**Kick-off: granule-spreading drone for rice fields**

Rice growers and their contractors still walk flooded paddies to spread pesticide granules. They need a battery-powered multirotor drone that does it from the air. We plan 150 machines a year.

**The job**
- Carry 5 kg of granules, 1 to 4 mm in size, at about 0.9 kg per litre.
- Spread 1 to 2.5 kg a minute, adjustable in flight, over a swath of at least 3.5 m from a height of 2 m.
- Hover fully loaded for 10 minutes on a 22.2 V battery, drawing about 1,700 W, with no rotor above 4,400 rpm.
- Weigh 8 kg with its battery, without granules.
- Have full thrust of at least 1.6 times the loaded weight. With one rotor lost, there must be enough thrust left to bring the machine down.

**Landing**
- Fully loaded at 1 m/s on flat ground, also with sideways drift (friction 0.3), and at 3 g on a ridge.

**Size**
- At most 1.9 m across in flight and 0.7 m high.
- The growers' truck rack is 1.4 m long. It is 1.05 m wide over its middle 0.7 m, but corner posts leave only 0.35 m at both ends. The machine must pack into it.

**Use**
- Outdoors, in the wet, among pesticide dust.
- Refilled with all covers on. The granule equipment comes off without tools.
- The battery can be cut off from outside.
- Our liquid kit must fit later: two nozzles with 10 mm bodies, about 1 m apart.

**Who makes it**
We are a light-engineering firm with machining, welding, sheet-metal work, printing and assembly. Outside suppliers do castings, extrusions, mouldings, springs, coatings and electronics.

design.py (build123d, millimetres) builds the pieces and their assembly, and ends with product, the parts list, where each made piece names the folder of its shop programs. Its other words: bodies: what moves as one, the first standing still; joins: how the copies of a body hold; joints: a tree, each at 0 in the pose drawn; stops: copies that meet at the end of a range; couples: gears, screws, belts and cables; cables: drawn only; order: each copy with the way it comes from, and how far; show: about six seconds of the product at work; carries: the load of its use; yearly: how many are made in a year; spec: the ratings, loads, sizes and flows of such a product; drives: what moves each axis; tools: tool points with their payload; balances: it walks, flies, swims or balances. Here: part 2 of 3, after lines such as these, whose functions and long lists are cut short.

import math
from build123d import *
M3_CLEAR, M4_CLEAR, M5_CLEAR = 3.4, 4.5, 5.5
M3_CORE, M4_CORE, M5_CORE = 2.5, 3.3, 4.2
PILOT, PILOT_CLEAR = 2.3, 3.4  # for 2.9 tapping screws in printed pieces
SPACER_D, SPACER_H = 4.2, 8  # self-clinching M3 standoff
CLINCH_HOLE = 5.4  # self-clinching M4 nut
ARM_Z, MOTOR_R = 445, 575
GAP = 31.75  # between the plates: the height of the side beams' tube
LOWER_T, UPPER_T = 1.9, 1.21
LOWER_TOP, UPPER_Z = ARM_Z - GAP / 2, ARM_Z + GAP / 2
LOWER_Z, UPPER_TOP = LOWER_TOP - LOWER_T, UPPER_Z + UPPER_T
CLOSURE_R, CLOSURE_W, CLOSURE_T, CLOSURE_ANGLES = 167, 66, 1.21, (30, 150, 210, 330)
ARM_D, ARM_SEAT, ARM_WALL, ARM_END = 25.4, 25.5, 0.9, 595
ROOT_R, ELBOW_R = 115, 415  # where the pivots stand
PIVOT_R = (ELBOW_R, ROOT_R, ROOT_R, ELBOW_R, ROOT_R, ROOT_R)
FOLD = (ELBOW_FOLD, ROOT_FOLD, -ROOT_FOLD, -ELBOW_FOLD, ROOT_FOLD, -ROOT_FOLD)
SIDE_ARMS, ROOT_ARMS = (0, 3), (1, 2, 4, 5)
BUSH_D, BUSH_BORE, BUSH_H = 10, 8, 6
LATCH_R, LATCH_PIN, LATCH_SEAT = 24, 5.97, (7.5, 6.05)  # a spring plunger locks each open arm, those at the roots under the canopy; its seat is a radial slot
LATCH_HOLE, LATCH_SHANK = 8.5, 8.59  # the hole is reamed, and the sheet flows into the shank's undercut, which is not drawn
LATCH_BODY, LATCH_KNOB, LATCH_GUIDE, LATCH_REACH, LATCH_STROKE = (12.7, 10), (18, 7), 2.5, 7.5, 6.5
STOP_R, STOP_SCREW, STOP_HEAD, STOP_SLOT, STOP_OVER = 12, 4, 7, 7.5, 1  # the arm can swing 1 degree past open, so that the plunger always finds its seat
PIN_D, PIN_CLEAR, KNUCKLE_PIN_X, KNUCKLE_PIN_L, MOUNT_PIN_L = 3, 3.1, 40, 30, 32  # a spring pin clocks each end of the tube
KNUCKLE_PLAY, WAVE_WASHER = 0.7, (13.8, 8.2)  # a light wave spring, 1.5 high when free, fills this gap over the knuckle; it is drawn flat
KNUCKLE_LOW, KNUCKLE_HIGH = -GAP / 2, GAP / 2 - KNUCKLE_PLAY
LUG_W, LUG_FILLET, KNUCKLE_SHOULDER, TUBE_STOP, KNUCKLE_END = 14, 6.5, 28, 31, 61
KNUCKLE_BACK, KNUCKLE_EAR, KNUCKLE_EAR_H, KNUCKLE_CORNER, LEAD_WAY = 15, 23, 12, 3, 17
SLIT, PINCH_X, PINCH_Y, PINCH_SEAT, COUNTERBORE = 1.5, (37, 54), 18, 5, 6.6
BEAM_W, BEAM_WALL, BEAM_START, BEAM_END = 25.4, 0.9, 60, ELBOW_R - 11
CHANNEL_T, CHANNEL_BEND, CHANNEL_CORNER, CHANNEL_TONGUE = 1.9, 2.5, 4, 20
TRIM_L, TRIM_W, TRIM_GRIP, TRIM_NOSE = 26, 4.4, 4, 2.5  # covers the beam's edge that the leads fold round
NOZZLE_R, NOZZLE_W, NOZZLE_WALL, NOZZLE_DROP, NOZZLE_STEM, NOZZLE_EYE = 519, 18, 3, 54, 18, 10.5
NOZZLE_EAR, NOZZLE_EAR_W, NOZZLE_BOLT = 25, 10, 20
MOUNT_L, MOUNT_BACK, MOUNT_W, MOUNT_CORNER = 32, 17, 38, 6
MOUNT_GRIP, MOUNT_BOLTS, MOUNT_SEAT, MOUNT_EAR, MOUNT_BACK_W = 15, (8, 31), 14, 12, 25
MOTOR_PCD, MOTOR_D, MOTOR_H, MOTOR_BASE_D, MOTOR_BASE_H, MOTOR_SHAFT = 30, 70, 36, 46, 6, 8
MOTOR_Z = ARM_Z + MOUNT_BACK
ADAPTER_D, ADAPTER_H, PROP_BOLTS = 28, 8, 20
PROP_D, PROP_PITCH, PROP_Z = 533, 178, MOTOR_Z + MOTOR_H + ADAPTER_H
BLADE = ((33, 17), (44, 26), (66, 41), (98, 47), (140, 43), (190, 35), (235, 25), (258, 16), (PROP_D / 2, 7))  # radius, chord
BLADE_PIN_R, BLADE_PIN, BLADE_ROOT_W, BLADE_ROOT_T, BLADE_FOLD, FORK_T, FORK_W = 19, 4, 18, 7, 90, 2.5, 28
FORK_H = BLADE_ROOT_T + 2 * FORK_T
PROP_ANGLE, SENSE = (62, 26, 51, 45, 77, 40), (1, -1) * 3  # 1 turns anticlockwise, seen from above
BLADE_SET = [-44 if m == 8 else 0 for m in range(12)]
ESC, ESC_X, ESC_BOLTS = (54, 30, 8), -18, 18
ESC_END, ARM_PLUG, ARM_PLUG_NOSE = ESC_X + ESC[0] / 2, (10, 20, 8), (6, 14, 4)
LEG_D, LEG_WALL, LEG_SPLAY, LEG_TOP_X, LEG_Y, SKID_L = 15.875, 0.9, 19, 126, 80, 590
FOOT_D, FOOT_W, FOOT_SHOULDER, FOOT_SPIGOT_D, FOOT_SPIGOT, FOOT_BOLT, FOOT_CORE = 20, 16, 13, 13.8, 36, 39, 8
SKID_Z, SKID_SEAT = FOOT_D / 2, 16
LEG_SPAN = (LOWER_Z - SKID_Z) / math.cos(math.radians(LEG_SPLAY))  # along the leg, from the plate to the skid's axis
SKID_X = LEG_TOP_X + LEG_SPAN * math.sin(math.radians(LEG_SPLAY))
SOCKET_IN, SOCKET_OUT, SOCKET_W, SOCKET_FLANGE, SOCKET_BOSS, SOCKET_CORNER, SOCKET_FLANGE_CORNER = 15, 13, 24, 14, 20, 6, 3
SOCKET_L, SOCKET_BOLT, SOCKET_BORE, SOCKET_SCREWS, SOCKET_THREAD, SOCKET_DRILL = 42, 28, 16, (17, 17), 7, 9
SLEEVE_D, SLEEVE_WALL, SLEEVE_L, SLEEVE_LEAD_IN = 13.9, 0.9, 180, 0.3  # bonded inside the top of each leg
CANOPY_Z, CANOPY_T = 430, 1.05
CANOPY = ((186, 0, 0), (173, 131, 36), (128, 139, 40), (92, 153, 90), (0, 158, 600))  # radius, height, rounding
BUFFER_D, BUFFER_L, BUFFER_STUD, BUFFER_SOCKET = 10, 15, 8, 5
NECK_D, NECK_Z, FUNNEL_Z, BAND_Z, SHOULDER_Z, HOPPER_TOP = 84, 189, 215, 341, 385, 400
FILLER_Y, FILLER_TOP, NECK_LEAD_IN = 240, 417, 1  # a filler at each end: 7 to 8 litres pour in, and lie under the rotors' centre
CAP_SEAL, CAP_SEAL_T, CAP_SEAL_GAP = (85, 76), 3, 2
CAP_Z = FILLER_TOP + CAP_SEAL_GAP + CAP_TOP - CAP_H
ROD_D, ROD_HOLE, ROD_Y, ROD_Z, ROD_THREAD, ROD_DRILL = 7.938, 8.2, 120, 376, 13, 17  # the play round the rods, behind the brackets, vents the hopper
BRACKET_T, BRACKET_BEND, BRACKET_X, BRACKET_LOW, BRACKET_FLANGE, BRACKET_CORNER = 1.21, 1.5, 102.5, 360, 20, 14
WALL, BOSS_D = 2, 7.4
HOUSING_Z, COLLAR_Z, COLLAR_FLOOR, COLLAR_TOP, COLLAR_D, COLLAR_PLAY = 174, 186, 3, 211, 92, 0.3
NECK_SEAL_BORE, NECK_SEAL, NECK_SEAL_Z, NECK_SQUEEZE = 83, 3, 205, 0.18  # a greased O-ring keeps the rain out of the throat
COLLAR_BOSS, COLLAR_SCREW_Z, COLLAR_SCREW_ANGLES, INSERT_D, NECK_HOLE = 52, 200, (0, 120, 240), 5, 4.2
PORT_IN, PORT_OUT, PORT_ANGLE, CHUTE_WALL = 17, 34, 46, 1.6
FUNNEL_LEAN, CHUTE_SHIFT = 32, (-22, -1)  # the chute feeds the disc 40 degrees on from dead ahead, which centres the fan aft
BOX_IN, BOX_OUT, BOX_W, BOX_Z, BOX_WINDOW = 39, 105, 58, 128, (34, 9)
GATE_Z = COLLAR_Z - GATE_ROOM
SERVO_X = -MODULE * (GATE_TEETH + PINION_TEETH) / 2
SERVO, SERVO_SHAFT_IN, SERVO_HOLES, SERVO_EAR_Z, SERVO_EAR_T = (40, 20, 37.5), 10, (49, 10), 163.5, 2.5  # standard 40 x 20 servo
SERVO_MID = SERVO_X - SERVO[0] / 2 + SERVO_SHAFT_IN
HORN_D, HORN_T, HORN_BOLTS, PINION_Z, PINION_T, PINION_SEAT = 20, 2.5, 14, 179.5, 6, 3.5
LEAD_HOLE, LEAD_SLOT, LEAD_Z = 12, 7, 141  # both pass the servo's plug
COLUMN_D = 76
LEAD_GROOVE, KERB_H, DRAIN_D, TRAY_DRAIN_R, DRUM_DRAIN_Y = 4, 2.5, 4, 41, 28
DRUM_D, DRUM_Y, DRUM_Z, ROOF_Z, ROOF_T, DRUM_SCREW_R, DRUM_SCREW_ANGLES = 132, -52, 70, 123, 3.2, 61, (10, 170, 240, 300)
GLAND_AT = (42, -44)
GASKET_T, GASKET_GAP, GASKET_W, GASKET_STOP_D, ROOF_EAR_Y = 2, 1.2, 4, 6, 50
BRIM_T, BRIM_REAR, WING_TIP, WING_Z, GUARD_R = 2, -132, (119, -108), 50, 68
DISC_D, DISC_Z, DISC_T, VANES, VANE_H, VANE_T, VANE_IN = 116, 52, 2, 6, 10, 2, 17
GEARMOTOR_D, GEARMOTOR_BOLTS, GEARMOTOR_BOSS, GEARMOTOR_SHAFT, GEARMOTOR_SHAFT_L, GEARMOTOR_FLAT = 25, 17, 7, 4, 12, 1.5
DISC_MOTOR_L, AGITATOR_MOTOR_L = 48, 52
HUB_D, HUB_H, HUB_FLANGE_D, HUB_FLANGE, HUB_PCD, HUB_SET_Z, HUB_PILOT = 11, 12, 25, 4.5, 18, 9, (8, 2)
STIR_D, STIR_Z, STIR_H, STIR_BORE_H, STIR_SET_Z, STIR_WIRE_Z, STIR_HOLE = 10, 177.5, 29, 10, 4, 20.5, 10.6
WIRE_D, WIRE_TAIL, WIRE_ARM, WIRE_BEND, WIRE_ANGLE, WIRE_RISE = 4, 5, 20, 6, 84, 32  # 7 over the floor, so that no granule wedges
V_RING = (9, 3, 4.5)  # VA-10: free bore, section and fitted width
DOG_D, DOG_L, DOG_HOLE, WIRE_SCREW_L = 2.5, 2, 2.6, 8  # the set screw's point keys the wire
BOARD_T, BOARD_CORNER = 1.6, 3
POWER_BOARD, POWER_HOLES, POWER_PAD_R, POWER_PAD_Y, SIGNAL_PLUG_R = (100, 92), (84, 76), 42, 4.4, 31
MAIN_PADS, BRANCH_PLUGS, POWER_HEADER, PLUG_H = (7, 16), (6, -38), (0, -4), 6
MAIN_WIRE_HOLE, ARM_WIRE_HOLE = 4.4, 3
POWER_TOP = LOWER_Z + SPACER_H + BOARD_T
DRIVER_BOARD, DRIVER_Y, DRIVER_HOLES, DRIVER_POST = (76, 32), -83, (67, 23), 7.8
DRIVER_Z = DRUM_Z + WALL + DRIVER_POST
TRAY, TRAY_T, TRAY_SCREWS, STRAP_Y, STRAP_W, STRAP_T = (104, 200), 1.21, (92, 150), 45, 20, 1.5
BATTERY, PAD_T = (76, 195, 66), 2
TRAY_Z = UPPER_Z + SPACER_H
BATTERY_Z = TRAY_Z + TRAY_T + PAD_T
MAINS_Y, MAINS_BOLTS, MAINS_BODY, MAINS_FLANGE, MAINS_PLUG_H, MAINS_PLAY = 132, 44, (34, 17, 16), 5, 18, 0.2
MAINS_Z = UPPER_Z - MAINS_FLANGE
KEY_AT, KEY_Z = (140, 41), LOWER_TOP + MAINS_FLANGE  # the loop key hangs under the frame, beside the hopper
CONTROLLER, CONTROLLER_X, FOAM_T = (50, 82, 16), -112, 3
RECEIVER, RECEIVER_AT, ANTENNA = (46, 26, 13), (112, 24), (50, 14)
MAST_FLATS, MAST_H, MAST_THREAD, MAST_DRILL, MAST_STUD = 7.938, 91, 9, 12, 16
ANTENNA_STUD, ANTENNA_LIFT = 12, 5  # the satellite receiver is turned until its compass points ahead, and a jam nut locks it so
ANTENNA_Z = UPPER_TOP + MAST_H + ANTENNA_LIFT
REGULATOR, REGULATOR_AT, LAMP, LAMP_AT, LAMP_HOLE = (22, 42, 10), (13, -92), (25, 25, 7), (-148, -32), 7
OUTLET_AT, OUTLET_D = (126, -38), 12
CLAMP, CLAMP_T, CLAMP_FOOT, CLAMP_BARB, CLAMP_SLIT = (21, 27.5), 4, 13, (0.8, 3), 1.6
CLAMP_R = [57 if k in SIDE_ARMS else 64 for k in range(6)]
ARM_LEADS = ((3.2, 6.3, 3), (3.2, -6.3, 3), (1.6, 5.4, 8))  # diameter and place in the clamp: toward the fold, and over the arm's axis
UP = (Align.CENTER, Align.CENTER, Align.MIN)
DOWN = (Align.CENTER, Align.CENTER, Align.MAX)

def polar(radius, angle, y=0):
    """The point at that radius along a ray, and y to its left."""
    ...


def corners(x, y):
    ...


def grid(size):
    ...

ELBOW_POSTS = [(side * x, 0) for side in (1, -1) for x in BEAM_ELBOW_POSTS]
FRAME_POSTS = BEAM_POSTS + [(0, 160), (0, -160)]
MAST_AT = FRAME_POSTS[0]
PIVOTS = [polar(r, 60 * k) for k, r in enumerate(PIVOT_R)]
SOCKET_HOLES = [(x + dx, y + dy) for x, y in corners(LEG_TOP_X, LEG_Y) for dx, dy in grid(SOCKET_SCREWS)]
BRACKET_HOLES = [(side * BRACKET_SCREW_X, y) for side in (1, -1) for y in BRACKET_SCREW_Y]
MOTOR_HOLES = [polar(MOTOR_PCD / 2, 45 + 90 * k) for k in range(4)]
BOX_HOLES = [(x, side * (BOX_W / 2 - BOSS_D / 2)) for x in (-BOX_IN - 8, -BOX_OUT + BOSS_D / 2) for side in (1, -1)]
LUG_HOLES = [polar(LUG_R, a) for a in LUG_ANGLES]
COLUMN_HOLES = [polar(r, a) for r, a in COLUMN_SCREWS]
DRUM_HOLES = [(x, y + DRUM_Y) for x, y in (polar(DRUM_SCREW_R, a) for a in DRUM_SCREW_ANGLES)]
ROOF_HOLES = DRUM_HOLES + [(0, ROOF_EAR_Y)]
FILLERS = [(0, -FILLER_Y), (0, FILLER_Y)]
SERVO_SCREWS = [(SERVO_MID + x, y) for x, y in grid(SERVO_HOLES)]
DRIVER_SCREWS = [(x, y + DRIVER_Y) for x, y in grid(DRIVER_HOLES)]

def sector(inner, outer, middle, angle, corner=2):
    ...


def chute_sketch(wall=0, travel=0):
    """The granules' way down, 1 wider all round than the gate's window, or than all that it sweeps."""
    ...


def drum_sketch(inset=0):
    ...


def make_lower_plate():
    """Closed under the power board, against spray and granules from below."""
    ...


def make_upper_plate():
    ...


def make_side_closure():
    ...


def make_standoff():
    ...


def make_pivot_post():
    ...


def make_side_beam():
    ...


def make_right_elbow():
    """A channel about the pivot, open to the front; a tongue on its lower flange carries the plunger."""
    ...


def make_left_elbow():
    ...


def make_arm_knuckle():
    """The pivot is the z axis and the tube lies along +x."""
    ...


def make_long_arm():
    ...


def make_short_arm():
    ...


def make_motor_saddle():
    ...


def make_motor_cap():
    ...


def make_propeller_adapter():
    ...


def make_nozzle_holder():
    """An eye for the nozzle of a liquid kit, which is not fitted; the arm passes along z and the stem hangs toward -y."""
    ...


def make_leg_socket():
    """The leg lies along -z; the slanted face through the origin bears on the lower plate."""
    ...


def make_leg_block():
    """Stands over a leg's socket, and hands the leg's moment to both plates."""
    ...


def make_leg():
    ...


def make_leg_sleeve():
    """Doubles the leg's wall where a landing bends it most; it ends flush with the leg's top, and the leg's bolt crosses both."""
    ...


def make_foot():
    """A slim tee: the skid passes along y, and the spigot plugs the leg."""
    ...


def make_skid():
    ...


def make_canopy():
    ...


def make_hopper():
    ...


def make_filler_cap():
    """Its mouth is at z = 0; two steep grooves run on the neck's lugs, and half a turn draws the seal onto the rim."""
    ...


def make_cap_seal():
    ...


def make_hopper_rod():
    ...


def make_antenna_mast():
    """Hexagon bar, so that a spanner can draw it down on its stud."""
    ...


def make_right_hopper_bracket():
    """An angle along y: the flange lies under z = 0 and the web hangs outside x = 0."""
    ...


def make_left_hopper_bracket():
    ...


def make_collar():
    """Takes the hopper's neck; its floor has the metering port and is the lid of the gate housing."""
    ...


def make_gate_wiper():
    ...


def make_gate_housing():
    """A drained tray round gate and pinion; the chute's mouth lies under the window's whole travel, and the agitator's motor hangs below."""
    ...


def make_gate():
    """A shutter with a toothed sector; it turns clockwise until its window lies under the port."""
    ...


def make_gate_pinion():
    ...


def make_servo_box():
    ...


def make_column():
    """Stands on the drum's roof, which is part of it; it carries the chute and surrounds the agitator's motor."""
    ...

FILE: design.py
def make_roof_gasket():
    """Seals the drum's rim and the joint in the chute."""
    with BuildPart() as gasket:
        with BuildSketch():
            add(drum_sketch())
            add(drum_sketch(GASKET_W), mode=Mode.SUBTRACT)
            Circle(COLUMN_D / 2)
            Circle(COLUMN_D / 2 - GASKET_W, mode=Mode.SUBTRACT)
            add(chute_sketch(GASKET_W - 1))
            add(chute_sketch(), mode=Mode.SUBTRACT)
            with Locations(DRUM_HOLES):
                Circle(GASKET_STOP_D / 2 + 1.8)
                Circle(GASKET_STOP_D / 2 + 0.1, mode=Mode.SUBTRACT)
        extrude(amount=GASKET_T)
    return gasket.part


def make_drum():
    """Houses the disc's motor and the spreader board; the chute slants through it, and collars on its bosses set the gasket's squeeze."""
    height = ROOF_Z - GASKET_GAP - DRUM_Z
    slant = Vector(*CHUTE_SHIFT, -height)
    with BuildPart() as drum:
        extrude(drum_sketch(), amount=height)
        with Locations((0, ROOF_EAR_Y)):
            Box(WALL, ROOF_EAR_Y, height, align=(Align.CENTER, Align.MAX, Align.MIN))
        extrude(drum_sketch(WALL).moved(Pos(0, 0, WALL)), amount=height, mode=Mode.SUBTRACT)
        extrude(chute_sketch(CHUTE_WALL).moved(Pos(0, 0, height)), amount=slant.length, dir=slant)
        with Locations(ROOF_HOLES):
            Cylinder(BOSS_D / 2, height, align=UP)
            Cylinder(GASKET_STOP_D / 2, height + GASKET_GAP, align=UP)
        with Locations(DRIVER_SCREWS):
            Cylinder(BOSS_D / 2 - 0.5, DRIVER_Z - DRUM_Z, align=UP)
        extrude(chute_sketch().moved(Pos(0, 0, height)), amount=slant.length, dir=slant, mode=Mode.SUBTRACT)
        with Locations([(x, y, height + GASKET_GAP) for x, y in ROOF_HOLES] + [-Plane.XY.shift_origin((x, y, 0)) for x, y in DRUM_HOLES]):
            Hole(PILOT / 2, 10)
        with Locations((0, DRUM_DRAIN_Y)):
            Hole(DRAIN_D / 2)
        with Locations([(x, y, DRIVER_Z - DRUM_Z) for x, y in DRIVER_SCREWS]):
            Hole(PILOT / 2, DRIVER_POST + 0.9)
        with Locations((0, DRUM_Y)):
            Hole(GEARMOTOR_BOSS / 2 + 0.15)
            with GridLocations(GEARMOTOR_BOLTS, 0, 2, 1):
                Hole(M3_CLEAR / 2)
    return drum.part


def guard_sketch(inset=0):
    """All that lies behind the guard: an arc round the front of the disc, and a wing to each side."""
    x, y = WING_TIP[0], WING_TIP[1] - DRUM_Y
    touch = math.degrees(math.atan2(y, x) + math.acos(GUARD_R / math.hypot(x, y)))
    wing = math.sqrt(x * x + y * y - GUARD_R ** 2)
    root, tip = polar(GUARD_R - inset, touch), polar(GUARD_R - inset, touch, -wing)
    with BuildSketch() as guard:
        with BuildLine():
            ThreePointArc(root, (0, GUARD_R - inset), (-root[0], root[1]))
            ThreePointArc(tip, (0, BRIM_REAR - DRUM_Y), (-tip[0], tip[1]))
            for side in (1, -1):
                Line((side * root[0], root[1]), (side * tip[0], tip[1]))
        make_face()
    return guard.sketch


def make_deflector():
    """The disc's axis is z; the brim lies under z = 0 and the guard hangs from it."""
    with BuildPart() as deflector:
        extrude(guard_sketch(), amount=DRUM_Z - WING_Z, dir=(0, 0, -1))
        with BuildSketch(Plane.XY.offset(-BRIM_T)) as room:
            add(guard_sketch(WALL))
            with Locations((0, WING_TIP[1] - DRUM_Y + 2)):
                Rectangle(3 * WING_TIP[0], DRUM_D, align=(Align.CENTER, Align.MAX))
        extrude(room.sketch, amount=DRUM_Z - WING_Z, dir=(0, 0, -1), mode=Mode.SUBTRACT)
        Hole(DRUM_SCREW_R - 8)
        with Locations([(x, y - DRUM_Y) for x, y in DRUM_HOLES]):
            Hole(PILOT_CLEAR / 2)
    return deflector.part


def make_spreading_disc():
    with BuildPart() as disc:
        with PolarLocations((VANE_IN + DISC_D / 2) / 2, VANES, 30):
            Box(DISC_D / 2 - VANE_IN - 0.5, VANE_T, DISC_T + VANE_H, align=UP)
        Cylinder(DISC_D / 2, DISC_T, align=UP)
        Hole(HUB_PILOT[0] / 2 + 0.15)
        with PolarLocations(HUB_PCD / 2, 3, 60):
            Hole(M3_CLEAR / 2)
    return disc.part


def make_disc_hub():
    with BuildPart() as hub:
        Cylinder(HUB_D / 2, HUB_H, align=UP)
        Cylinder(HUB_FLANGE_D / 2, HUB_FLANGE, align=UP)
        Cylinder(HUB_PILOT[0] / 2, HUB_PILOT[1], align=DOWN)
        with Locations((0, 0, HUB_H)):
            CounterSinkHole(GEARMOTOR_SHAFT / 2, GEARMOTOR_SHAFT / 2 + 0.3, counter_sink_angle=90)
        with PolarLocations(HUB_PCD / 2, 3, 60):
            Hole(1.5)
        with Locations(Plane.YZ.offset(HUB_D / 2)), Locations((0, HUB_SET_Z)):
            Hole(1.5, HUB_D / 2)
    return hub.part


def make_agitator_hub():
    with BuildPart() as hub:
        Cylinder(STIR_D / 2, STIR_H, align=UP)
        chamfer(hub.edges().filter_by(GeomType.CIRCLE), 0.5)
        with Locations(-Plane.XY):
            CounterSinkHole(GEARMOTOR_SHAFT / 2, GEARMOTOR_SHAFT / 2 + 0.3, STIR_BORE_H, 90)
            Hole(GEARMOTOR_SHAFT / 2 - 0.1, STIR_BORE_H + 1)
        with Locations(Plane.YZ.offset(STIR_D / 2)):
            with Locations((0, STIR_SET_Z)):
                Hole(1.5, STIR_D / 2)
            with Locations((0, STIR_WIRE_Z)):
                Hole(WIRE_D / 2 + 0.05)
        with Locations((0, 0, STIR_H)):
            Hole(2, STIR_H - STIR_WIRE_Z)
            Hole(M4_CORE / 2, STIR_H - STIR_WIRE_Z + 1.5)
    return hub.part


def make_agitator():
    """A wire that sweeps over the port and rises into the funnel."""
    with BuildPart() as agitator:
        with BuildLine(Plane.XZ) as path:
            arm = Line((-WIRE_TAIL, 0), (WIRE_ARM, 0))
            bend = JernArc(arm @ 1, arm % 1, WIRE_BEND, WIRE_ANGLE)
            Line(bend @ 1, bend @ 1 + (bend % 1) * WIRE_RISE)
        with BuildSketch(Plane.YZ.offset(-WIRE_TAIL)):
            Circle(WIRE_D / 2)
        sweep(path=path.wire())
        Hole(DOG_HOLE / 2, WIRE_D)
    return agitator.part


# ---- Boards and what carries the battery
def bare_board(size, holes):
    with BuildPart() as board:
        with BuildSketch():
            RectangleRounded(*size, BOARD_CORNER)
            with Locations(grid(holes)):
                Circle(1.6, mode=Mode.SUBTRACT)
        extrude(amount=BOARD_T)
    return board.part


def make_power_board():
    with BuildPart() as board:
        add(bare_board(POWER_BOARD, POWER_HOLES))
        with Locations([(side * MAIN_PADS[0], MAIN_PADS[1]) for side in (1, -1)]):
            Hole(MAIN_WIRE_HOLE / 2)
        with PolarLocations(POWER_PAD_R, 6), GridLocations(0, 2 * POWER_PAD_Y, 1, 2):
            Hole(ARM_WIRE_HOLE / 2)
    return board.part


def make_spreader_board():
    return bare_board(DRIVER_BOARD, DRIVER_HOLES)


def make_battery_tray():
    with BuildPart() as tray:
        with BuildSketch():
            RectangleRounded(*TRAY, 8)
            with Locations(grid(TRAY_SCREWS)):
                Circle(M3_CLEAR / 2, mode=Mode.SUBTRACT)
            with Locations(corners(BATTERY[0] / 2 + 1.5, STRAP_Y)):
                RectangleRounded(4, STRAP_W + 3, 1, mode=Mode.SUBTRACT)
            with GridLocations(0, 22, 1, 8):
                SlotOverall(48, 13, mode=Mode.SUBTRACT)
        extrude(amount=TRAY_T)
    return tray.part


def make_battery_pad():
    with BuildPart() as pad:
        with BuildSketch():
            RectangleRounded(BATTERY[0] - 4, BATTERY[1] - 5, 6)
            RectangleRounded(BATTERY[0] - 28, BATTERY[1] - 29, 6, mode=Mode.SUBTRACT)
        extrude(amount=PAD_T)
    return pad.part


def make_controller_pad():
    with BuildPart() as pad:
        with BuildSketch():
            RectangleRounded(CONTROLLER[0] - 4, CONTROLLER[1] - 4, 4)
        extrude(amount=FOAM_T)
    return pad.part


def make_lead_clamp():
    """Grips an arm's three leads between their solder joints and the hinge; its barbed foot snaps into the lower plate."""
    with BuildPart() as clamp:
        with BuildSketch():
            RectangleRounded(*CLAMP, 2, align=(Align.CENTER, Align.MIN))
            Rectangle(CLAMP_FOOT, LOWER_T, align=(Align.CENTER, Align.MAX))
            with Locations((0, -LOWER_T)):
                Trapezoid(CLAMP_FOOT + 2 * CLAMP_BARB[0], CLAMP_BARB[1], 60, rotation=180, align=(Align.CENTER, Align.MIN))
            for d, aside, high in ARM_LEADS:
                with Locations((aside, GAP / 2 + high)):
                    Circle(0.96 * d / 2, mode=Mode.SUBTRACT)
            for d, aside, high in ARM_LEADS[:2]:  # the supply leads are pushed in from the sides
                with Locations((aside + math.copysign(d, aside), GAP / 2 + high)):
                    Rectangle(2 * d, CLAMP_SLIT, mode=Mode.SUBTRACT)
            d, aside, high = ARM_LEADS[-1]  # the thin lead is pushed in from above
            with Locations((aside, GAP / 2 + high)):
                Rectangle(0.96 * d, CLAMP[1], align=(Align.CENTER, Align.MIN), mode=Mode.SUBTRACT)
        extrude(amount=CLAMP_T)
    return clamp.part


# ---- Bought units
def make_motor_stator():
    with BuildPart() as stator:
        Cylinder(MOTOR_BASE_D / 2, MOTOR_BASE_H, align=UP)
        Cylinder(8, MOTOR_H - 8, align=UP)
        with BuildSketch(Plane.XY.offset(12)):
            Circle(30)
            with PolarLocations(25, 24):
                Rectangle(12, 1.6, mode=Mode.SUBTRACT)
        extrude(amount=10)
        Hole(MOTOR_SHAFT / 2 + 0.02)
        Hole(7, 3)
        with Locations(MOTOR_HOLES):
            Cylinder(1.5, MOTOR_BASE_H, align=UP, mode=Mode.SUBTRACT)
    return stator.part


def make_motor_rotor():
    with BuildPart() as rotor:
        with BuildSketch(Plane.XZ):
            Polygon((0, 1), (6, 1), (6, 2.95), (MOTOR_SHAFT / 2 - 0.01, 2.95), (MOTOR_SHAFT / 2 - 0.01, MOTOR_H - 7.95), (6, MOTOR_H - 7.95), (6, MOTOR_H - 7),
                    (15, MOTOR_H - 7), (18, MOTOR_H - 4), (33, MOTOR_H - 6), (33, 23), (30.5, 23), (30.5, 11), (33, 11), (33, 8), (MOTOR_D / 2, 8),
                    (MOTOR_D / 2, MOTOR_H - 5), (MOTOR_D / 2 - 2, MOTOR_H - 3), (16, MOTOR_H), (MOTOR_SHAFT / 2 - 0.01, MOTOR_H), (MOTOR_SHAFT / 2 - 0.01, MOTOR_H + ADAPTER_H + 6), (0, MOTOR_H + ADAPTER_H + 6), align=None)
        revolve()
        with BuildSketch(Plane.XY.offset(MOTOR_H - 8)):
            with PolarLocations(0, 6):
                add(sector(20, 29.5, 0, 40))
        extrude(amount=10, mode=Mode.SUBTRACT)
        with Locations((0, 0, MOTOR_H)), GridLocations(PROP_BOLTS, 0, 2, 1):
            Hole(1.5, 7.5)
    return rotor.part


def blade_section(radius, chord):
    """A cambered section, set at the pitch of its radius; it leads toward +y."""
    twist = math.degrees(math.atan(PROP_PITCH / (2 * math.pi * radius))) * min(1, (radius - 30) / 40)
    thick = max(4.5 * (1 - radius / 320), 0.8) / 2
    upper = [(0.5, 0, 0), (0.42, 0.018, 0.75), (0.2, 0.04, 1), (-0.15, 0.035, 0.75), (-0.5, 0, 0)]
    frame = Plane.YZ.offset(radius - BLADE_PIN_R) * Rot(0, 0, twist)
    return frame * Face(Wire([Edge.make_spline([(u * chord, camber * chord + side * t * thick, 0) for u, camber, t in upper]) for side in (1, -1)]))


def make_left_blade():
    """Turns anticlockwise, seen from above; its hinge is the z axis."""
    flat, end = BLADE_ROOT_W / 2, BLADE[0][0] - BLADE_PIN_R + 2
    with BuildPart() as blade:
        with BuildSketch():
            Circle(flat - 0.5)
            Polygon((0, 0.5 - flat), (5, -flat), (end, -flat), (end, flat), (5, flat), (0, flat - 0.5), align=None)
        extrude(amount=BLADE_ROOT_T / 2, both=True)
        add(Solid.make_loft([blade_section(*row).outer_wire() for row in BLADE]))
        Hole(BLADE_PIN / 2 + 0.02)
    return blade.part


def make_right_blade():
    with BuildPart() as blade:
        add(make_left_blade())
        mirror(about=Plane.XZ, mode=Mode.REPLACE)
    return blade.part


def make_propeller_hub():
    """A fork at each end, with the bolt that pinches its blade; the block between them stops the blades."""
    with BuildPart() as hub:
        with BuildSketch() as plan:
            Polygon(*[(x * way, y * way) for way in (1, -1) for x, y in ((BLADE_PIN_R + 8, -7), (BLADE_PIN_R + 8, 7), (11, FORK_W / 2), (-11, FORK_W / 2))], align=None)
            fillet(plan.vertices(), 6)
        extrude(amount=FORK_H)
        with Locations((0, 0, FORK_T)), GridLocations(2 * BLADE_PIN_R, 0, 2, 1):
            Box(BLADE_ROOT_W, FORK_W, BLADE_ROOT_T, align=UP, mode=Mode.SUBTRACT)
        with GridLocations(2 * BLADE_PIN_R, 0, 2, 1):
            add(turned((7, -4, 0), (BLADE_PIN, 0, FORK_H), (7.6, FORK_H, FORK_H + 2.2)))
        Hole(MOTOR_SHAFT / 2)
        with GridLocations(0, PROP_BOLTS, 1, 2):
            Hole(1.6)
    return hub.part


def cased_unit(size, corner=3):
    with BuildPart() as unit:
        with BuildSketch():
            RectangleRounded(*size[:2], corner)
        extrude(amount=size[2])
        fillet(unit.edges().group_by(Axis.Z)[-1], corner / 3)
    return unit.part


def plug_nose():
    """One cut corner keys the arm's plug in its socket."""
    with BuildPart() as nose:
        with Locations((ESC_END, 0, 1)):
            Box(*ARM_PLUG_NOSE, align=(Align.MAX, Align.CENTER, Align.MIN))
        chamfer(nose.edges().filter_by(Axis.X).group_by(Axis.Z)[-1].sort_by(Axis.Y)[-1], 2)
    return nose.part


def make_speed_controller():
    with BuildPart() as controller:
        with Locations((ESC_X, 0)):
            add(cased_unit(ESC))
        with Locations((ESC_X, 0, ESC[2])), GridLocations(0, 2.6, 1, 5):
            Box(ESC[0] - 8, 1.4, 4, mode=Mode.SUBTRACT)
        with GridLocations(0, ESC_BOLTS, 1, 2):
            Hole(1.6)
        add(plug_nose(), mode=Mode.SUBTRACT)
    return controller.part


def make_arm_plug():
    with BuildPart() as plug:
        with Locations((ESC_END + ARM_PLUG[0] / 2, 0)):
            add(cased_unit(ARM_PLUG, 1.5))
        add(plug_nose())
    return plug.part


def make_latch_body():
    """Clinched into a sheet whose outer face is z = 0."""
    with BuildPart() as body:
        add(turned((LATCH_SHANK, -UPPER_T, 0), (LATCH_BODY[0], 0, LATCH_BODY[1]), bore=3.04))
        with Locations((0, 0, LATCH_GUIDE + LATCH_STROKE)):  # the spring inside is not drawn
            Cylinder(LATCH_PIN / 2 + 0.02, LATCH_BODY[1] + UPPER_T, align=DOWN, mode=Mode.SUBTRACT)
    return body.part


def make_latch_pin():
    with BuildPart() as pin:
        add(turned((LATCH_PIN, -LATCH_REACH, LATCH_GUIDE), (3, LATCH_GUIDE, LATCH_BODY[1]), (LATCH_KNOB[0], LATCH_BODY[1], LATCH_BODY[1] + LATCH_KNOB[1])))
        chamfer(pin.edges().sort_by(Axis.Z)[0], 0.8)
        fillet(pin.edges().sort_by(Axis.Z)[-1], 2)
    return pin.part


def spring_pin(length):
    """Drawn closed, at its fitted size"""
    with BuildPart() as pin:
        add(turned((PIN_D + 0.02, -length / 2, length / 2)))
        chamfer(pin.edges().filter_by(GeomType.CIRCLE), 0.3)
        Hole(0.3 * PIN_D)
    return pin.part


def make_edge_trim():
    """Grips a wall that lies along -x and ends on the z axis."""
    with BuildPart() as trim:
        with BuildSketch() as section:
            with Locations((TRIM_NOSE, 0)):
                Rectangle(TRIM_GRIP + TRIM_NOSE, TRIM_W, align=(Align.MAX, Align.CENTER))
            fillet(section.vertices().group_by(Axis.X)[-1], 2)
            Rectangle(TRIM_GRIP, BEAM_WALL - 0.2, align=(Align.MAX, Align.CENTER), mode=Mode.SUBTRACT)
        extrude(amount=TRIM_L / 2, both=True)
    return trim.part


def gearmotor_case(length):
    """Its face is z = 0 and its shaft points up."""
    with BuildPart() as case:
        Cylinder(GEARMOTOR_D / 2, length - 30, align=DOWN)
        Cylinder(GEARMOTOR_D / 2 - 0.3, length, align=DOWN)
        Cylinder(GEARMOTOR_BOSS / 2, 2.5, align=UP)
        Hole(GEARMOTOR_SHAFT / 2 + 0.02, 8, mode=Mode.SUBTRACT)
        Cylinder(GEARMOTOR_SHAFT / 2 + 0.02, 3, align=UP, mode=Mode.SUBTRACT)
        with GridLocations(GEARMOTOR_BOLTS, 0, 2, 1):
            Hole(1.5, 5)
    return case.part


def make_gearmotor_shaft():
    with BuildPart() as shaft:
        Cylinder(GEARMOTOR_SHAFT / 2 - 0.01, 7.95, align=DOWN)
        Cylinder(GEARMOTOR_SHAFT / 2 - 0.01, GEARMOTOR_SHAFT_L, align=UP)
        with Locations((GEARMOTOR_FLAT + 1, 0, GEARMOTOR_SHAFT_L)):
            Box(2, GEARMOTOR_SHAFT, 8, align=DOWN, mode=Mode.SUBTRACT)
    return shaft.part


def make_servo_case():
    """The output's axis is z, and the ears rest on z = 0."""
    middle, top = SERVO_MID - SERVO_X, 10
    with BuildPart() as case:
        with Locations((middle, 0, top - SERVO[2])):
            add(cased_unit(SERVO))
        with Locations((middle, 0)):
            Box(SERVO_HOLES[0] + 6, SERVO[1] - 2, SERVO_EAR_T, align=UP)
            with GridLocations(*SERVO_HOLES, 2, 2):
                Hole(PILOT_CLEAR / 2)
        Cylinder(7, top + 2, align=UP)
        Cylinder(3.02, top + 3, align=UP, mode=Mode.SUBTRACT)
    return case.part


def make_servo_horn():
    top = PINION_Z - SERVO_EAR_Z
    with BuildPart() as horn:
        with Locations((0, 0, top)):
            Cylinder(HORN_D / 2, HORN_T + 1, align=DOWN)
            Cylinder(3, top - 0.05, align=DOWN)
            with GridLocations(HORN_BOLTS, 0, 2, 1):
                Hole(1.5, HORN_T + 1)
    return horn.part


def make_strap():
    with BuildPart() as strap:
        with BuildSketch(Plane.XZ):
            inner = (BATTERY[0], BATTERY[2] + PAD_T + TRAY_T)
            with Locations((0, inner[1] / 2)):
                RectangleRounded(inner[0] + 2 * STRAP_T, inner[1] + 2 * STRAP_T, 0.5 + STRAP_T)
                RectangleRounded(*inner, 0.5, mode=Mode.SUBTRACT)
        extrude(amount=STRAP_W / 2, both=True)
    return strap.part


def make_mains_socket():
    with BuildPart() as socket:
        with BuildSketch():
            SlotOverall(MAINS_BOLTS + 10, MAINS_BODY[1] + 6)
        extrude(amount=MAINS_FLANGE)
        add(cased_unit(MAINS_BODY))
        with GridLocations(MAINS_BOLTS, 0, 2, 1):
            Hole(1.5)
        with Locations((0, 0, MAINS_BODY[2])), GridLocations(2 * MAIN_PADS[0], 0, 2, 1):
            Hole(4, 12)
    return socket.part


def make_mains_plug():
    with BuildPart() as plug:
        add(cased_unit((*MAINS_BODY[:2], MAINS_PLUG_H)))
        with GridLocations(2 * MAIN_PADS[0], 0, 2, 1):
            Cylinder(4, 11, align=DOWN)
    return plug.part


def turned(*steps, bore=0):
    """A round standard part from its steps: diameter, from z, to z."""
    with BuildPart() as part:
        for d, z0, z1 in steps:
            with Locations((0, 0, z0)):
                Cylinder(d / 2, z1 - z0, align=UP)
        if bore:
            Hole(bore / 2)
    return part.part


def make_antenna():
    with BuildPart() as antenna:
        add(turned((ANTENNA[0], 0, ANTENNA[1]), (4, -ANTENNA_STUD, 0)))
        fillet(antenna.edges().sort_by(Axis.Z)[-1], 6)
    return antenna.part


def make_buffer():
    with BuildPart() as buffer:
        add(turned((BUFFER_D, 0, BUFFER_L), (4, -BUFFER_STUD, 0)))
        with Locations((0, 0, BUFFER_L)):
            Hole(2, BUFFER_SOCKET)
    return buffer.part


def make_end_cap():
    with BuildPart() as cap:
        add(turned((FOOT_D, -14, 5)))
        fillet(cap.edges().sort_by(Axis.Z)[-1], 4)
        Hole(0.97 * LEG_D / 2, 14)
    return cap.part


def knob(d, length, collar, head, flutes, flute_d):
    """A thumb screw or star knob; collar and head are each diameter and height."""
    with BuildPart() as screw:
        add(turned((d, -length, 0), (collar[0], 0, collar[1]), (head[0], collar[1], collar[1] + head[1])))
        with Locations((0, 0, collar[1])), PolarLocations(head[0] / 2 + flute_d / 5, flutes):
            Cylinder(flute_d / 2, head[1], align=UP, mode=Mode.SUBTRACT)
    return screw.part


def screw(kind, d, length):
    """Cap, button and pan head screws; the head stands on z = 0."""
    across, high, key = {("cap", 3): (5.5, 3, 2.5), ("cap", 4): (7, 4, 3), ("button", 3): (5.7, 1.65, 2), ("button", 4): (7.6, 2.2, 2.5),
                         ("button", 5): (9.5, 2.75, 3), ("pan", 2.9): (5.5, 2.4, 2)}[kind, d]
    with BuildPart() as part:
        add(turned((d, -length, 0), (across, 0, high)))
        fillet(part.edges().sort_by(Axis.Z)[-1], {"cap": 0.1, "button": 0.82, "pan": 0.42}[kind] * high)
        with BuildSketch(Plane.XY.offset(high)):
            RegularPolygon(key / 2, 6, major_radius=False)
        extrude(amount=-0.55 * high, mode=Mode.SUBTRACT)
    return part.part


def nut(d, flats, hex_h, height):
    with BuildPart() as part:
        with BuildSketch():
            RegularPolygon(flats / 2, 6, major_radius=False)
        extrude(amount=hex_h)
        Cylinder(0.47 * flats, height, align=UP)
        Hole(d / 2)
    return part.part


def make_gland():
    with BuildPart() as gland:
        with BuildSketch():
            RegularPolygon(7.5, 6, major_radius=False)
        extrude(amount=3.5)
        add(turned((12, -8, 22), (16.7, 5.5, 17)))
        Hole(3)
    return gland.part


def make_v_ring():
    """Stretched over the agitator's hub; its lip runs on z = 0."""
    bore, section, width = V_RING
    r = bore / 2
    with BuildPart() as ring:
        with BuildSketch(Plane.XZ):
            Polygon((r, 1.5), (r + section - 0.3, -0.2), (r + section, 0.3), (r + 1.4, 2), (r + section, 2), (r + section - 1, width), (r, width), align=None)
        revolve()
    return ring.part


def make_o_ring():
    with BuildPart() as ring:
        Torus((NECK_SEAL_BORE + NECK_SEAL) / 2, NECK_SEAL / 2)
    return ring.part


# ---- Where things stand
FLIP = Rot(180, 0, 0)
ALONG_X, ALONG_Y = Rot(0, 90, 0), Rot(-90, 0, 0)
ARMS = [Rot(0, 0, 60 * k) * Pos(0, 0, ARM_Z) for k in range(6)]
KNUCKLES = [arm * Pos(r, 0, 0) for arm, r in zip(ARMS, PIVOT_R)]
MOUNTS = [arm * Pos(MOTOR_R, 0, 0) for arm in ARMS]
HUBS = [Pos(*polar(MOTOR_R, 60 * k), PROP_Z) * Rot(0, 0, angle) for k, angle in enumerate(PROP_ANGLE)]

ROTORS = [hub * Pos(0, 0, -PROP_Z) * Rot(0, 0, 90) for hub in HUBS]
BLADES = [HUBS[m // 2] * Rot(0, 0, 180 * m) * Pos(BLADE_PIN_R, 0, FORK_H / 2) * Rot(0, 0, angle) for m, angle in enumerate(BLADE_SET)]
CHEEK_T = [(CHANNEL_T, CHANNEL_T) if k in SIDE_ARMS else (LOWER_T, UPPER_T) for k in range(6)]  # under and over each knuckle
LATCHES = [place * (FLIP * Pos(LATCH_R, 0, GAP / 2 + CHANNEL_T) if k in SIDE_ARMS else Pos(LATCH_R, 0, GAP / 2 + UPPER_T)) for k, place in enumerate(KNUCKLES)]
MAINS_SOCKET, KEY_SOCKET = Pos(0, MAINS_Y, MAINS_Z), Pos(*KEY_AT, KEY_Z) * Rot(0, 0, 90) * FLIP
LEGS = [Pos(x, y, LOWER_Z) * Rot(0, 0, 0 if x > 0 else 180) * Rot(0, -LEG_SPLAY, 0) for x, y in corners(LEG_TOP_X, LEG_Y)]
CLOSURES = [Rot(0, 0, angle) * Pos(CLOSURE_R, 0, ARM_Z) * Location(Plane.YZ) for angle in CLOSURE_ANGLES]
LEAD_CLAMPS = [arm * Pos(r, 0, -GAP / 2) * Rot(0, 0, 180 * (fold < 0)) * Location(Plane.YZ.offset(-CLAMP_T / 2)) for arm, r, fold in zip(ARMS, CLAMP_R, FOLD)]
BRACKETS = [Rot(0, 0, angle) * Pos(BRACKET_X, 0, LOWER_Z) for angle in (0, 180)]
COLLAR_SCREWS = [Rot(0, 0, angle) * Pos(COLLAR_BOSS, 0, COLLAR_SCREW_Z) * ALONG_X for angle in COLLAR_SCREW_ANGLES]
DISC_MOTOR, DISC = Pos(0, DRUM_Y, DRUM_Z + WALL) * FLIP, Pos(0, DRUM_Y, DISC_Z) * Rot(0, 0, -90)
CANOPY_SCREW_R = CANOPY[0][0] - (ARM_Z - CANOPY_Z - 4) * (CANOPY[0][0] - CANOPY[1][0]) / CANOPY[1][1]

if __name__ == "__main__":
    standoff, post, knuckle, closure, beam = make_standoff(), make_pivot_post(), make_arm_knuckle(), make_side_closure(), make_side_beam()
    long_arm, short_arm, saddle, cap, holder = make_long_arm(), make_short_arm(), make_motor_saddle(), make_motor_cap(), make_nozzle_holder()
    stator, rotor, adapter, controller = make_motor_stator(), make_motor_rotor(), make_propeller_adapter(), make_speed_controller()
    propeller_hub, left_blade, right_blade = make_propeller_hub(), make_left_blade(), make_right_blade()
    socket, block, leg, sleeve, foot, skid, end_cap = make_leg_socket(), make_leg_block(), make_leg(), make_leg_sleeve(), make_foot(), make_skid(), make_end_cap()
    rod, strap, buffer, shaft, filler_cap, cap_seal = make_hopper_rod(), make_strap(), make_buffer(), make_gearmotor_shaft(), make_filler_cap(), make_cap_seal()
    latch_body, latch_pin, knuckle_pin, mount_pin, trim = make_latch_body(), make_latch_pin(), spring_pin(KNUCKLE_PIN_L), spring_pin(MOUNT_PIN_L), make_edge_trim()
    mains_socket, mains_plug, arm_plug, wave_washer = make_mains_socket(), make_mains_plug(), make_arm_plug(), turned((WAVE_WASHER[0], 0, KNUCKLE_PLAY), bore=WAVE_WASHER[1])
    bush, tube_plug = turned((BUSH_D, -BUSH_H, 0), bore=BUSH_BORE), turned((1.02 * (ARM_D - 2 * ARM_WALL), -6, 0), (ARM_D, 0, 2), bore=13)
    spacer, clinch_nut, insert = turned((SPACER_D, 0, SPACER_H), bore=3), turned((CLINCH_HOLE, -0.9, 0), (7.9, 0, 2), bore=4), turned((INSERT_D, -6, 0), bore=4)
    star_knob, thumb_screw = knob(5, 12, (12, 8), (32, 11), 6, 10), knob(4, 6, (8, 2), (14, 4), 12, 2)
    m3x6, m3x14, m3x16, m3x22, m3x25 = (screw("button", 3, n) for n in (6, 14, 16, 22, 25))
    m4x6, m4x8, m5x10, cap_m4x14, stop_screw = screw("button", 4, 6), screw("button", 4, 8), screw("button", 5, 10), screw("cap", 4, 14), screw("cap", STOP_SCREW, 6)
    cap_m3x8, cap_m3x12, cap_m3x25, cap_m3x40 = (screw("cap", 3, n) for n in (8, 12, 25, 40))
    tapping, long_tapping = screw("pan", 2.9, 9.5), screw("pan", 2.9, 25)
    m3_nut, m4_nut = nut(3, 5.5, 2.4, 4), nut(4, 7, 3.2, 5)
    set_screw, dog_screw, regulator = turned((3, -3, 0)), turned((4, DOG_L - WIRE_SCREW_L, 0), (DOG_D, -WIRE_SCREW_L, 0)), cased_unit(REGULATOR)
    lead_clamp, lead_grommet = make_lead_clamp(), turned((1.02 * LEAD_WAY, -4, 0), (21, 0, 1), bore=14.5)

    assembly = Compound(children=[
        Pos(0, 0, LOWER_Z) * make_lower_plate(),  # Lower plate-1
        Pos(0, 0, UPPER_Z) * make_upper_plate(),  # Upper plate-1
        *[Pos(x, y, LOWER_TOP) * standoff for x, y in FRAME_POSTS + ELBOW_POSTS],  # Standoff
        *[Pos(x, y, LOWER_Z) * FLIP * m4x8 for x, y in FRAME_POSTS],  # Lower screw, thread lock
        *[Pos(x, y, UPPER_TOP) * m4x8 for x, y in FRAME_POSTS[1:]],  # Upper screw, thread lock
        *[place * closure for place in CLOSURES],  # Side closure
        *[place * Pos(0, 0, CLOSURE_T) * buffer for place in CLOSURES],  # Canopy buffer
        *[place * FLIP * m4_nut for place in CLOSURES],  # Buffer nut
        *[ARMS[k] * beam for k in SIDE_ARMS],  # Side beam
        *[Pos(side * BEAM_END, (BEAM_W - BEAM_WALL) / 2, ARM_Z) * Rot(0, 0, 90 - 90 * side) * trim for side in (1, -1)],  # Edge trim
        Pos(ELBOW_R, 0, ARM_Z) * make_right_elbow(),  # Right elbow-1
        Pos(-ELBOW_R, 0, ARM_Z) * make_left_elbow(),  # Left elbow-1
        *[Pos(x, y, ARM_Z) * way * Pos(0, 0, GAP / 2 + CHANNEL_T) * m4x8 for way in (Pos(), FLIP) for x, y in ELBOW_POSTS],  # Elbow screw, thread lock

        *[Pos(x, y, LOWER_TOP) * post for x, y in PIVOTS],  # Pivot post
        *[Pos(x, y, UPPER_Z + over) * m5x10 for (x, y), (_, over) in zip(PIVOTS, CHEEK_T)],  # Upper pivot screw, thread lock
        *[Pos(x, y, LOWER_TOP - under) * FLIP * m5x10 for (x, y), (under, _) in zip(PIVOTS, CHEEK_T)],  # Lower pivot screw, thread lock
        *[place * knuckle for place in KNUCKLES],  # Arm knuckle
        *[place * way * Pos(0, 0, KNUCKLE_HIGH - 0.4) * bush for place in KNUCKLES for way in (Pos(), FLIP)],  # Pivot bush
        *[place * Pos(TUBE_STOP, 0, 0) * ALONG_X * lead_grommet for place in KNUCKLES],  # Lead grommet
        *[place * Pos(x, PINCH_Y, PINCH_SEAT) * cap_m3x12 for place in KNUCKLES for x in PINCH_X],  # Pinch screw, thread lock
        *[place * Pos(0, 0, KNUCKLE_HIGH) * wave_washer for place in KNUCKLES],  # Wave washer
        *[place * Pos(STOP_R, 0, KNUCKLE_LOW) * FLIP * stop_screw for place in KNUCKLES],  # Stop screw, thread lock
        *[place * latch_body for place in LATCHES],  # Latch body
        *[place * latch_pin for place in LATCHES],  # Latch pin
        *[place * Pos(KNUCKLE_PIN_X, 0, (KNUCKLE_LOW + KNUCKLE_HIGH) / 2) * knuckle_pin for place in KNUCKLES],  # Knuckle pin
        *[KNUCKLES[k] * Pos(TUBE_STOP, 0, 0) * ALONG_X * long_arm for k in ROOT_ARMS],  # Long arm
        *[KNUCKLES[k] * Pos(TUBE_STOP, 0, 0) * ALONG_X * short_arm for k in SIDE_ARMS],  # Short arm
        *[arm * Pos(ARM_END, 0, 0) * ALONG_X * tube_plug for arm in ARMS],  # Tube grommet
        *[ARMS[k] * Pos(NOZZLE_R, 0, 0) * Location(Plane.YZ) * holder for k in SIDE_ARMS],  # Nozzle holder
        *[ARMS[k] * Pos(NOZZLE_R, NOZZLE_EAR_W / 2, NOZZLE_BOLT) * ALONG_Y * m3x16 for k in SIDE_ARMS],  # Holder bolt
        *[ARMS[k] * Pos(NOZZLE_R, -NOZZLE_EAR_W / 2, NOZZLE_BOLT) * ALONG_Y * FLIP * m3_nut for k in SIDE_ARMS],  # Holder nut

        *[place * saddle for place in MOUNTS],  # Motor saddle
        *[place * FLIP * cap for place in MOUNTS],  # Motor cap
        *[place * mount_pin for place in MOUNTS],  # Mount pin
        *[place * FLIP * Pos(x, y, MOUNT_EAR) * cap_m3x25 for place in MOUNTS for x, y in grid(MOUNT_BOLTS)],  # Clamp screw, thread lock
        *[place * Pos(x, y, MOUNT_SEAT) * FLIP * cap_m3x8 for place in MOUNTS for x, y in MOTOR_HOLES],  # Motor screw, thread lock
        *[place * FLIP * Pos(0, 0, MOUNT_BACK) * controller for place in MOUNTS],  # Speed controller
        *[place * FLIP * Pos(0, 0, MOUNT_BACK) * arm_plug for place in MOUNTS],  # Arm plug
        *[place * FLIP * Pos(0, side * ESC_BOLTS / 2, MOUNT_BACK + ESC[2]) * m3x14 for place in MOUNTS for side in (1, -1)],  # Controller screw, nylon patch
        *[place * Pos(0, 0, MOUNT_BACK) * stator for place in MOUNTS],  # Motor stator
        *[place * Pos(0, 0, MOTOR_Z) * rotor for place in ROTORS],  # Motor rotor
        *[place * Pos(0, 0, MOTOR_Z + MOTOR_H) * adapter for place in ROTORS],  # Propeller adapter
        *[place * propeller_hub for place in HUBS[1::2]],  # Clockwise hub
        *[place * propeller_hub for place in HUBS[0::2]],  # Anticlockwise hub
        *[place * right_blade for m, place in enumerate(BLADES) if SENSE[m // 2] < 0],  # Clockwise blade
        *[place * left_blade for m, place in enumerate(BLADES) if SENSE[m // 2] > 0],  # Anticlockwise blade
        *[place * Pos(0, side * PROP_BOLTS / 2, FORK_H) * cap_m3x25 for place in HUBS for side in (1, -1)],  # Propeller screw, thread lock

        *[place * socket for place in LEGS],  # Leg socket
        *[Pos(x, y, LOWER_TOP) * block for x, y in corners(LEG_TOP_X, LEG_Y)],  # Leg block
        *[Pos(x, y, UPPER_TOP) * cap_m3x40 for x, y in SOCKET_HOLES],  # Socket screw, thread lock
        *[place * Pos(0, 0, FOOT_SHOULDER - LEG_SPAN) * leg for place in LEGS],  # Leg
        *[place * Pos(0, 0, -SOCKET_FLANGE - SLEEVE_L) * sleeve for place in LEGS],  # Leg sleeve
        *[place * Pos(0, -SOCKET_BOSS / 2, -SOCKET_BOLT) * ALONG_Y * FLIP * m3x25 for place in LEGS],  # Leg bolt
        *[place * Pos(0, SOCKET_BOSS / 2, -SOCKET_BOLT) * ALONG_Y * m3_nut for place in LEGS],  # Leg nut
        *[place * Pos(0, 0, -LEG_SPAN) * foot for place in LEGS],  # Foot
        *[place * Pos(0, -LEG_D / 2, FOOT_BOLT - LEG_SPAN) * ALONG_Y * FLIP * m3x22 for place in LEGS],  # Foot bolt
        *[place * Pos(0, LEG_D / 2, FOOT_BOLT - LEG_SPAN) * ALONG_Y * m3_nut for place in LEGS],  # Foot nut
        *[Pos(side * SKID_X, -SKID_L / 2, SKID_Z) * ALONG_Y * skid for side in (1, -1)],  # Skid
        *[Pos(x, y, SKID_Z) * ALONG_Y * (Pos() if y > 0 else FLIP) * end_cap for x, y in corners(SKID_X, SKID_L / 2)],  # Skid cap

        Pos(0, 0, CANOPY_Z) * make_canopy(),  # Canopy-1
        *[Rot(0, 0, angle) * Pos(CANOPY_SCREW_R, 0, ARM_Z) * ALONG_X * thumb_screw for angle in CLOSURE_ANGLES],  # Canopy screw
        *[Pos(x, y, LOWER_Z) * spacer for x, y in grid(POWER_HOLES)],  # Board spacer
        Pos(0, 0, POWER_TOP - BOARD_T) * make_power_board(),  # Power board-1
        *[Pos(x, y, POWER_TOP) * m3x6 for x, y in grid(POWER_HOLES)],  # Board screw, thread lock
        *[place * lead_clamp for place in LEAD_CLAMPS],  # Lead clamp
        Pos(-REGULATOR_AT[0], REGULATOR_AT[1], LOWER_TOP) * regulator,  # Avionics regulator-1
        Pos(*REGULATOR_AT, LOWER_TOP) * regulator,  # Spreader regulator-1
        Pos(*LAMP_AT, LOWER_Z) * FLIP * cased_unit(LAMP),  # Status lamp-1
        Pos(*LAMP_AT, UPPER_TOP) * turned((1.02 * LAMP_HOLE, -2.5, 0), (10, 0, 1), bore=3),  # Lamp grommet-1
        Pos(*OUTLET_AT, LOWER_Z) * turned((OUTLET_D, -12, 10), (17, -3, 0)),  # Spreader socket-1
        Pos(*OUTLET_AT, LOWER_TOP) * nut(12, 15, 2.8, 2.8),  # Socket nut-1
        Pos(*OUTLET_AT, LOWER_Z) * (turned((15, -34, -5)) - turned((OUTLET_D, -12, 0))),  # Spreader plug-1
        *[Pos(x, y, UPPER_Z) * spacer for x, y in grid(TRAY_SCREWS)],  # Tray spacer
        Pos(0, 0, TRAY_Z) * make_battery_tray(),  # Battery tray-1
        *[Pos(x, y, TRAY_Z + TRAY_T) * m3x6 for x, y in grid(TRAY_SCREWS)],  # Tray screw, thread lock
        Pos(0, 0, TRAY_Z + TRAY_T) * make_battery_pad(),  # Battery pad-1
        Pos(0, 0, BATTERY_Z) * cased_unit(BATTERY, 4),  # Battery-1
        *[Pos(0, side * STRAP_Y, TRAY_Z) * strap for side in (1, -1)],  # Battery strap
        MAINS_SOCKET * mains_socket,  # Battery socket-1
        MAINS_SOCKET * Pos(0, 0, MAINS_BODY[2]) * mains_plug,  # Battery plug-1
        *[MAINS_SOCKET * Pos(side * MAINS_BOLTS / 2, 0, MAINS_FLANGE + UPPER_T) * m3x6 for side in (1, -1)],  # Battery socket screw, nylon patch
        KEY_SOCKET * mains_socket,  # Key socket-1
        KEY_SOCKET * Pos(0, 0, MAINS_BODY[2]) * mains_plug,  # Loop key-1
        *[KEY_SOCKET * Pos(side * MAINS_BOLTS / 2, 0, MAINS_FLANGE + LOWER_T) * m3x6 for side in (1, -1)],  # Key socket screw, nylon patch
        Pos(CONTROLLER_X, 0, UPPER_TOP) * make_controller_pad(),  # Controller pad-1
        Pos(CONTROLLER_X, 0, UPPER_TOP + FOAM_T) * cased_unit(CONTROLLER, 6),  # Flight controller-1
        Pos(*RECEIVER_AT, UPPER_TOP) * cased_unit(RECEIVER),  # Radio receiver-1
        Pos(*MAST_AT, UPPER_TOP) * make_antenna_mast(),  # Antenna mast-1
        Pos(*MAST_AT, (UPPER_Z + UPPER_TOP + MAST_STUD) / 2) * turned((4, -MAST_STUD, 0)),  # Mast screw, thread lock-1
        Pos(*MAST_AT, ANTENNA_Z) * make_antenna(),  # Satellite receiver-1
        Pos(*MAST_AT, UPPER_TOP + MAST_H) * nut(4, 7, 3.2, 3.2),  # Jam nut-1

        BRACKETS[0] * make_right_hopper_bracket(),  # Right hopper bracket-1
        BRACKETS[1] * make_left_hopper_bracket(),  # Left hopper bracket-1
        *[Pos(x, y, LOWER_Z - BRACKET_T) * FLIP * clinch_nut for x, y in BRACKET_HOLES],  # Clinch nut
        *[Pos(x, y, LOWER_TOP) * m4x6 for x, y in BRACKET_HOLES],  # Bracket screw, thread lock
        Pos(0, 0, NECK_Z) * make_hopper(),  # Hopper-1
        *[Pos(-BRACKET_X, side * ROD_Y, ROD_Z) * ALONG_X * rod for side in (1, -1)],  # Hopper rod
        *[place * Pos(BRACKET_T, side * ROD_Y, ROD_Z - LOWER_Z) * ALONG_X * star_knob for place in BRACKETS for side in (1, -1)],  # Hopper knob
        *[Pos(x, y, CAP_Z) * filler_cap for x, y in FILLERS],  # Filler cap
        *[Pos(x, y, FILLER_TOP + CAP_SEAL_GAP - CAP_SEAL_T) * cap_seal for x, y in FILLERS],  # Cap seal

        Pos(0, 0, COLLAR_Z) * make_collar(),  # Collar-1
        Pos(0, 0, NECK_SEAL_Z) * make_o_ring(),  # Neck seal-1
        Pos(0, 0, COLLAR_Z) * make_gate_wiper(),  # Gate wiper-1
        *[place * insert for place in COLLAR_SCREWS],  # Collar insert
        *[place * cap_m4x14 for place in COLLAR_SCREWS],  # Neck screw, nylon patch
        *[Pos(x, y, COLLAR_Z + COLLAR_FLOOR) * long_tapping for x, y in BOX_HOLES],  # Box screw
        *[Pos(x, y, COLLAR_Z + COLLAR_FLOOR) * tapping for x, y in LUG_HOLES],  # Lug screw
        Pos(0, 0, HOUSING_Z) * make_gate_housing(),  # Gate housing-1
        *[Pos(x, y, HOUSING_Z + WALL) * tapping for x, y in COLUMN_HOLES],  # Column screw
        Pos(0, 0, GATE_Z) * make_gate(),  # Gate-1
        Pos(SERVO_X, 0, PINION_Z) * make_gate_pinion(),  # Gate pinion-1
        *[Pos(SERVO_X + side * HORN_BOLTS / 2, 0, PINION_Z + PINION_SEAT) * m3x6 for side in (1, -1)],  # Pinion screw, nylon patch
        Pos(0, 0, BOX_Z) * make_servo_box(),  # Servo box-1
        Pos(SERVO_X, 0, SERVO_EAR_Z) * make_servo_case(),  # Servo case-1
        Pos(SERVO_X, 0, SERVO_EAR_Z) * make_servo_horn(),  # Servo horn-1
        *[Pos(x, y, SERVO_EAR_Z + SERVO_EAR_T) * tapping for x, y in SERVO_SCREWS],  # Servo screw
        Pos(0, 0, HOUSING_Z) * Rot(0, 0, 90) * gearmotor_case(AGITATOR_MOTOR_L),  # Agitator motor-1
        Pos(0, 0, HOUSING_Z) * shaft,  # Agitator shaft-1
        *[Pos(0, side * GEARMOTOR_BOLTS / 2, HOUSING_Z + WALL) * m3x6 for side in (1, -1)],  # Agitator motor screw, nylon patch
        Pos(0, 0, STIR_Z) * make_agitator_hub(),  # Agitator hub-1
        Pos(GEARMOTOR_FLAT + 3, 0, STIR_Z + STIR_SET_Z) * ALONG_X * set_screw,  # Hub set screw, thread lock-1
        Pos(0, 0, STIR_Z + STIR_WIRE_Z) * make_agitator(),  # Agitator-1
        Pos(0, 0, STIR_Z + STIR_WIRE_Z + WIRE_D / 2 + WIRE_SCREW_L - DOG_L) * dog_screw,  # Wire set screw-1
        Pos(0, 0, COLLAR_Z + COLLAR_FLOOR) * make_v_ring(),  # Hub seal-1
        Pos(0, 0, ROOF_Z) * make_column(),  # Column-1
        Pos(0, 0, ROOF_Z - GASKET_T) * make_roof_gasket(),  # Roof gasket-1
        Pos(WALL + 0.8 - COLUMN_D / 2, 0, LEAD_Z) * ALONG_X * turned((1.02 * LEAD_HOLE, -3.3, 0), (15, 0, 1), bore=2.5),  # Servo grommet-1
        *[Pos(x, y, ROOF_Z + ROOF_T) * tapping for x, y in ROOF_HOLES],  # Roof screw
        Pos(*GLAND_AT, ROOF_Z + ROOF_T) * make_gland(),  # Gland-1
        Pos(*GLAND_AT, ROOF_Z) * FLIP * nut(12, 17, 5, 5),  # Gland nut-1
        Pos(0, 0, DRUM_Z) * make_drum(),  # Drum-1
        Pos(0, DRIVER_Y, DRIVER_Z) * make_spreader_board(),  # Spreader board-1
        *[Pos(x, y, DRIVER_Z + BOARD_T) * tapping for x, y in DRIVER_SCREWS],  # Spreader board screw
        DISC_MOTOR * gearmotor_case(DISC_MOTOR_L),  # Disc motor-1
        DISC_MOTOR * Rot(0, 0, 90) * shaft,  # Disc shaft-1
        *[DISC_MOTOR * Pos(side * GEARMOTOR_BOLTS / 2, 0, WALL) * m3x6 for side in (1, -1)],  # Disc motor screw, nylon patch
        DISC * Pos(0, 0, DISC_T) * make_disc_hub(),  # Disc hub-1
        DISC * Pos(GEARMOTOR_FLAT + 3, 0, DISC_T + HUB_SET_Z) * ALONG_X * set_screw,  # Hub set screw, thread lock-2
        DISC * make_spreading_disc(),  # Spreading disc-1
        *[DISC * Pos(*polar(HUB_PCD / 2, 60 + 120 * k)) * FLIP * m3x6 for k in range(3)],  # Disc screw, nylon patch
        Pos(0, DRUM_Y, DRUM_Z) * make_deflector(),  # Deflector-1
        *[Pos(x, y, DRUM_Z - BRIM_T) * FLIP * tapping for x, y in DRUM_HOLES],  # Deflector screw
    ])


# ---- The product
def some(name, *numbers):
    return [f"{name}-{n}" for n in numbers]


def span(name, last, first=1):
    return some(name, *range(first, last + 1))


def share(name, k, each):
    """The copies of that name which belong to the k-th of several like groups."""
    return span(name, each * k + each, each * k + 1)


def made(name, material, finish):
    return name, {"folder": name.lower().replace(" ", "_"), "material": material, "finish": finish}


def unit(name, finish, material, grams, **more):
    return {"bought": name, "finish": finish, "material": material, "grams": grams, **more}


def thread(male, d, pitch, start, end):
    return {"male": male, "d": d, "pitch": pitch, "from": list(start), "to": list(end)}


def standard(name, *uses):
    return {use: {"bought": name, "finish": "stainless steel", "material": "stainless steel 304"} for use in uses}


def put(copies, way=(0, 0, 1), travel=40):
    return {"put": [copies] if isinstance(copies, str) else copies, "from": list(way), "travel": travel}


def group(name, first, *steps):
    return {"group": name, "steps": [{"put": [first] if isinstance(first, str) else first}, *steps]}


def ray(angle, z=0):
    return (*polar(1, angle), z)


ALLOY, SHEET, BLACK, BRIGHT, RED, BELOW = "aluminium 6061-T6", "aluminium 5052-H32", "black anodised", "aluminium", "#e0224a plastic", (0, 0, -1)
MOTOR = "brushless outrunner motor 6010, 300 rpm/V, 22.2 V, 55 A, 1.4 N m peak, sensorless, two ball bearings"
SERVO_NAME = "sealed metal-gear servo 40 x 20, 5 V, 1.3 N m stall, with potentiometer and round horn"
AGITATOR_MOTOR = "geared DC motor 25 mm, 12 V, 99:1, 79 rpm idle, 1.8 A and 1 N m at stall, with suppression capacitors"
DISC_MOTOR_NAME = "geared DC motor 25 mm, 12 V, 4.4:1, 2200 rpm idle, 5 A and 0.16 N m at stall, with suppression capacitors"
PROPELLER = "folding carbon propeller 21 x 7 with aluminium hub and friction hinges, "
MAINS = "anti-spark panel connector with two 8 mm contacts, 110 A lasting, 200 A peak"
KEY = MAINS + ", with its plug bridged as a loop key"
ESC_NAME = "potted brushless speed controller, 22.2 V, 60 A, with a sealed plug for supply and throttle"
LATCH = "self-clinching spring plunger, stainless pin 6, stroke 6.5, 5 to 12 N, with rest position"
MAINS_THREADS = [thread(False, 3, 0.5, (side * MAINS_BOLTS / 2, 0, 0), (side * MAINS_BOLTS / 2, 0, MAINS_FLANGE)) for side in (1, -1)]
OUTLET = "sealed M12 connector, T-coded, 4 poles, 12 A"
GEARMOTOR_THREADS = [thread(False, 3, 0.5, (side * GEARMOTOR_BOLTS / 2, 0, 0), (side * GEARMOTOR_BOLTS / 2, 0, -5)) for side in (1, -1)]
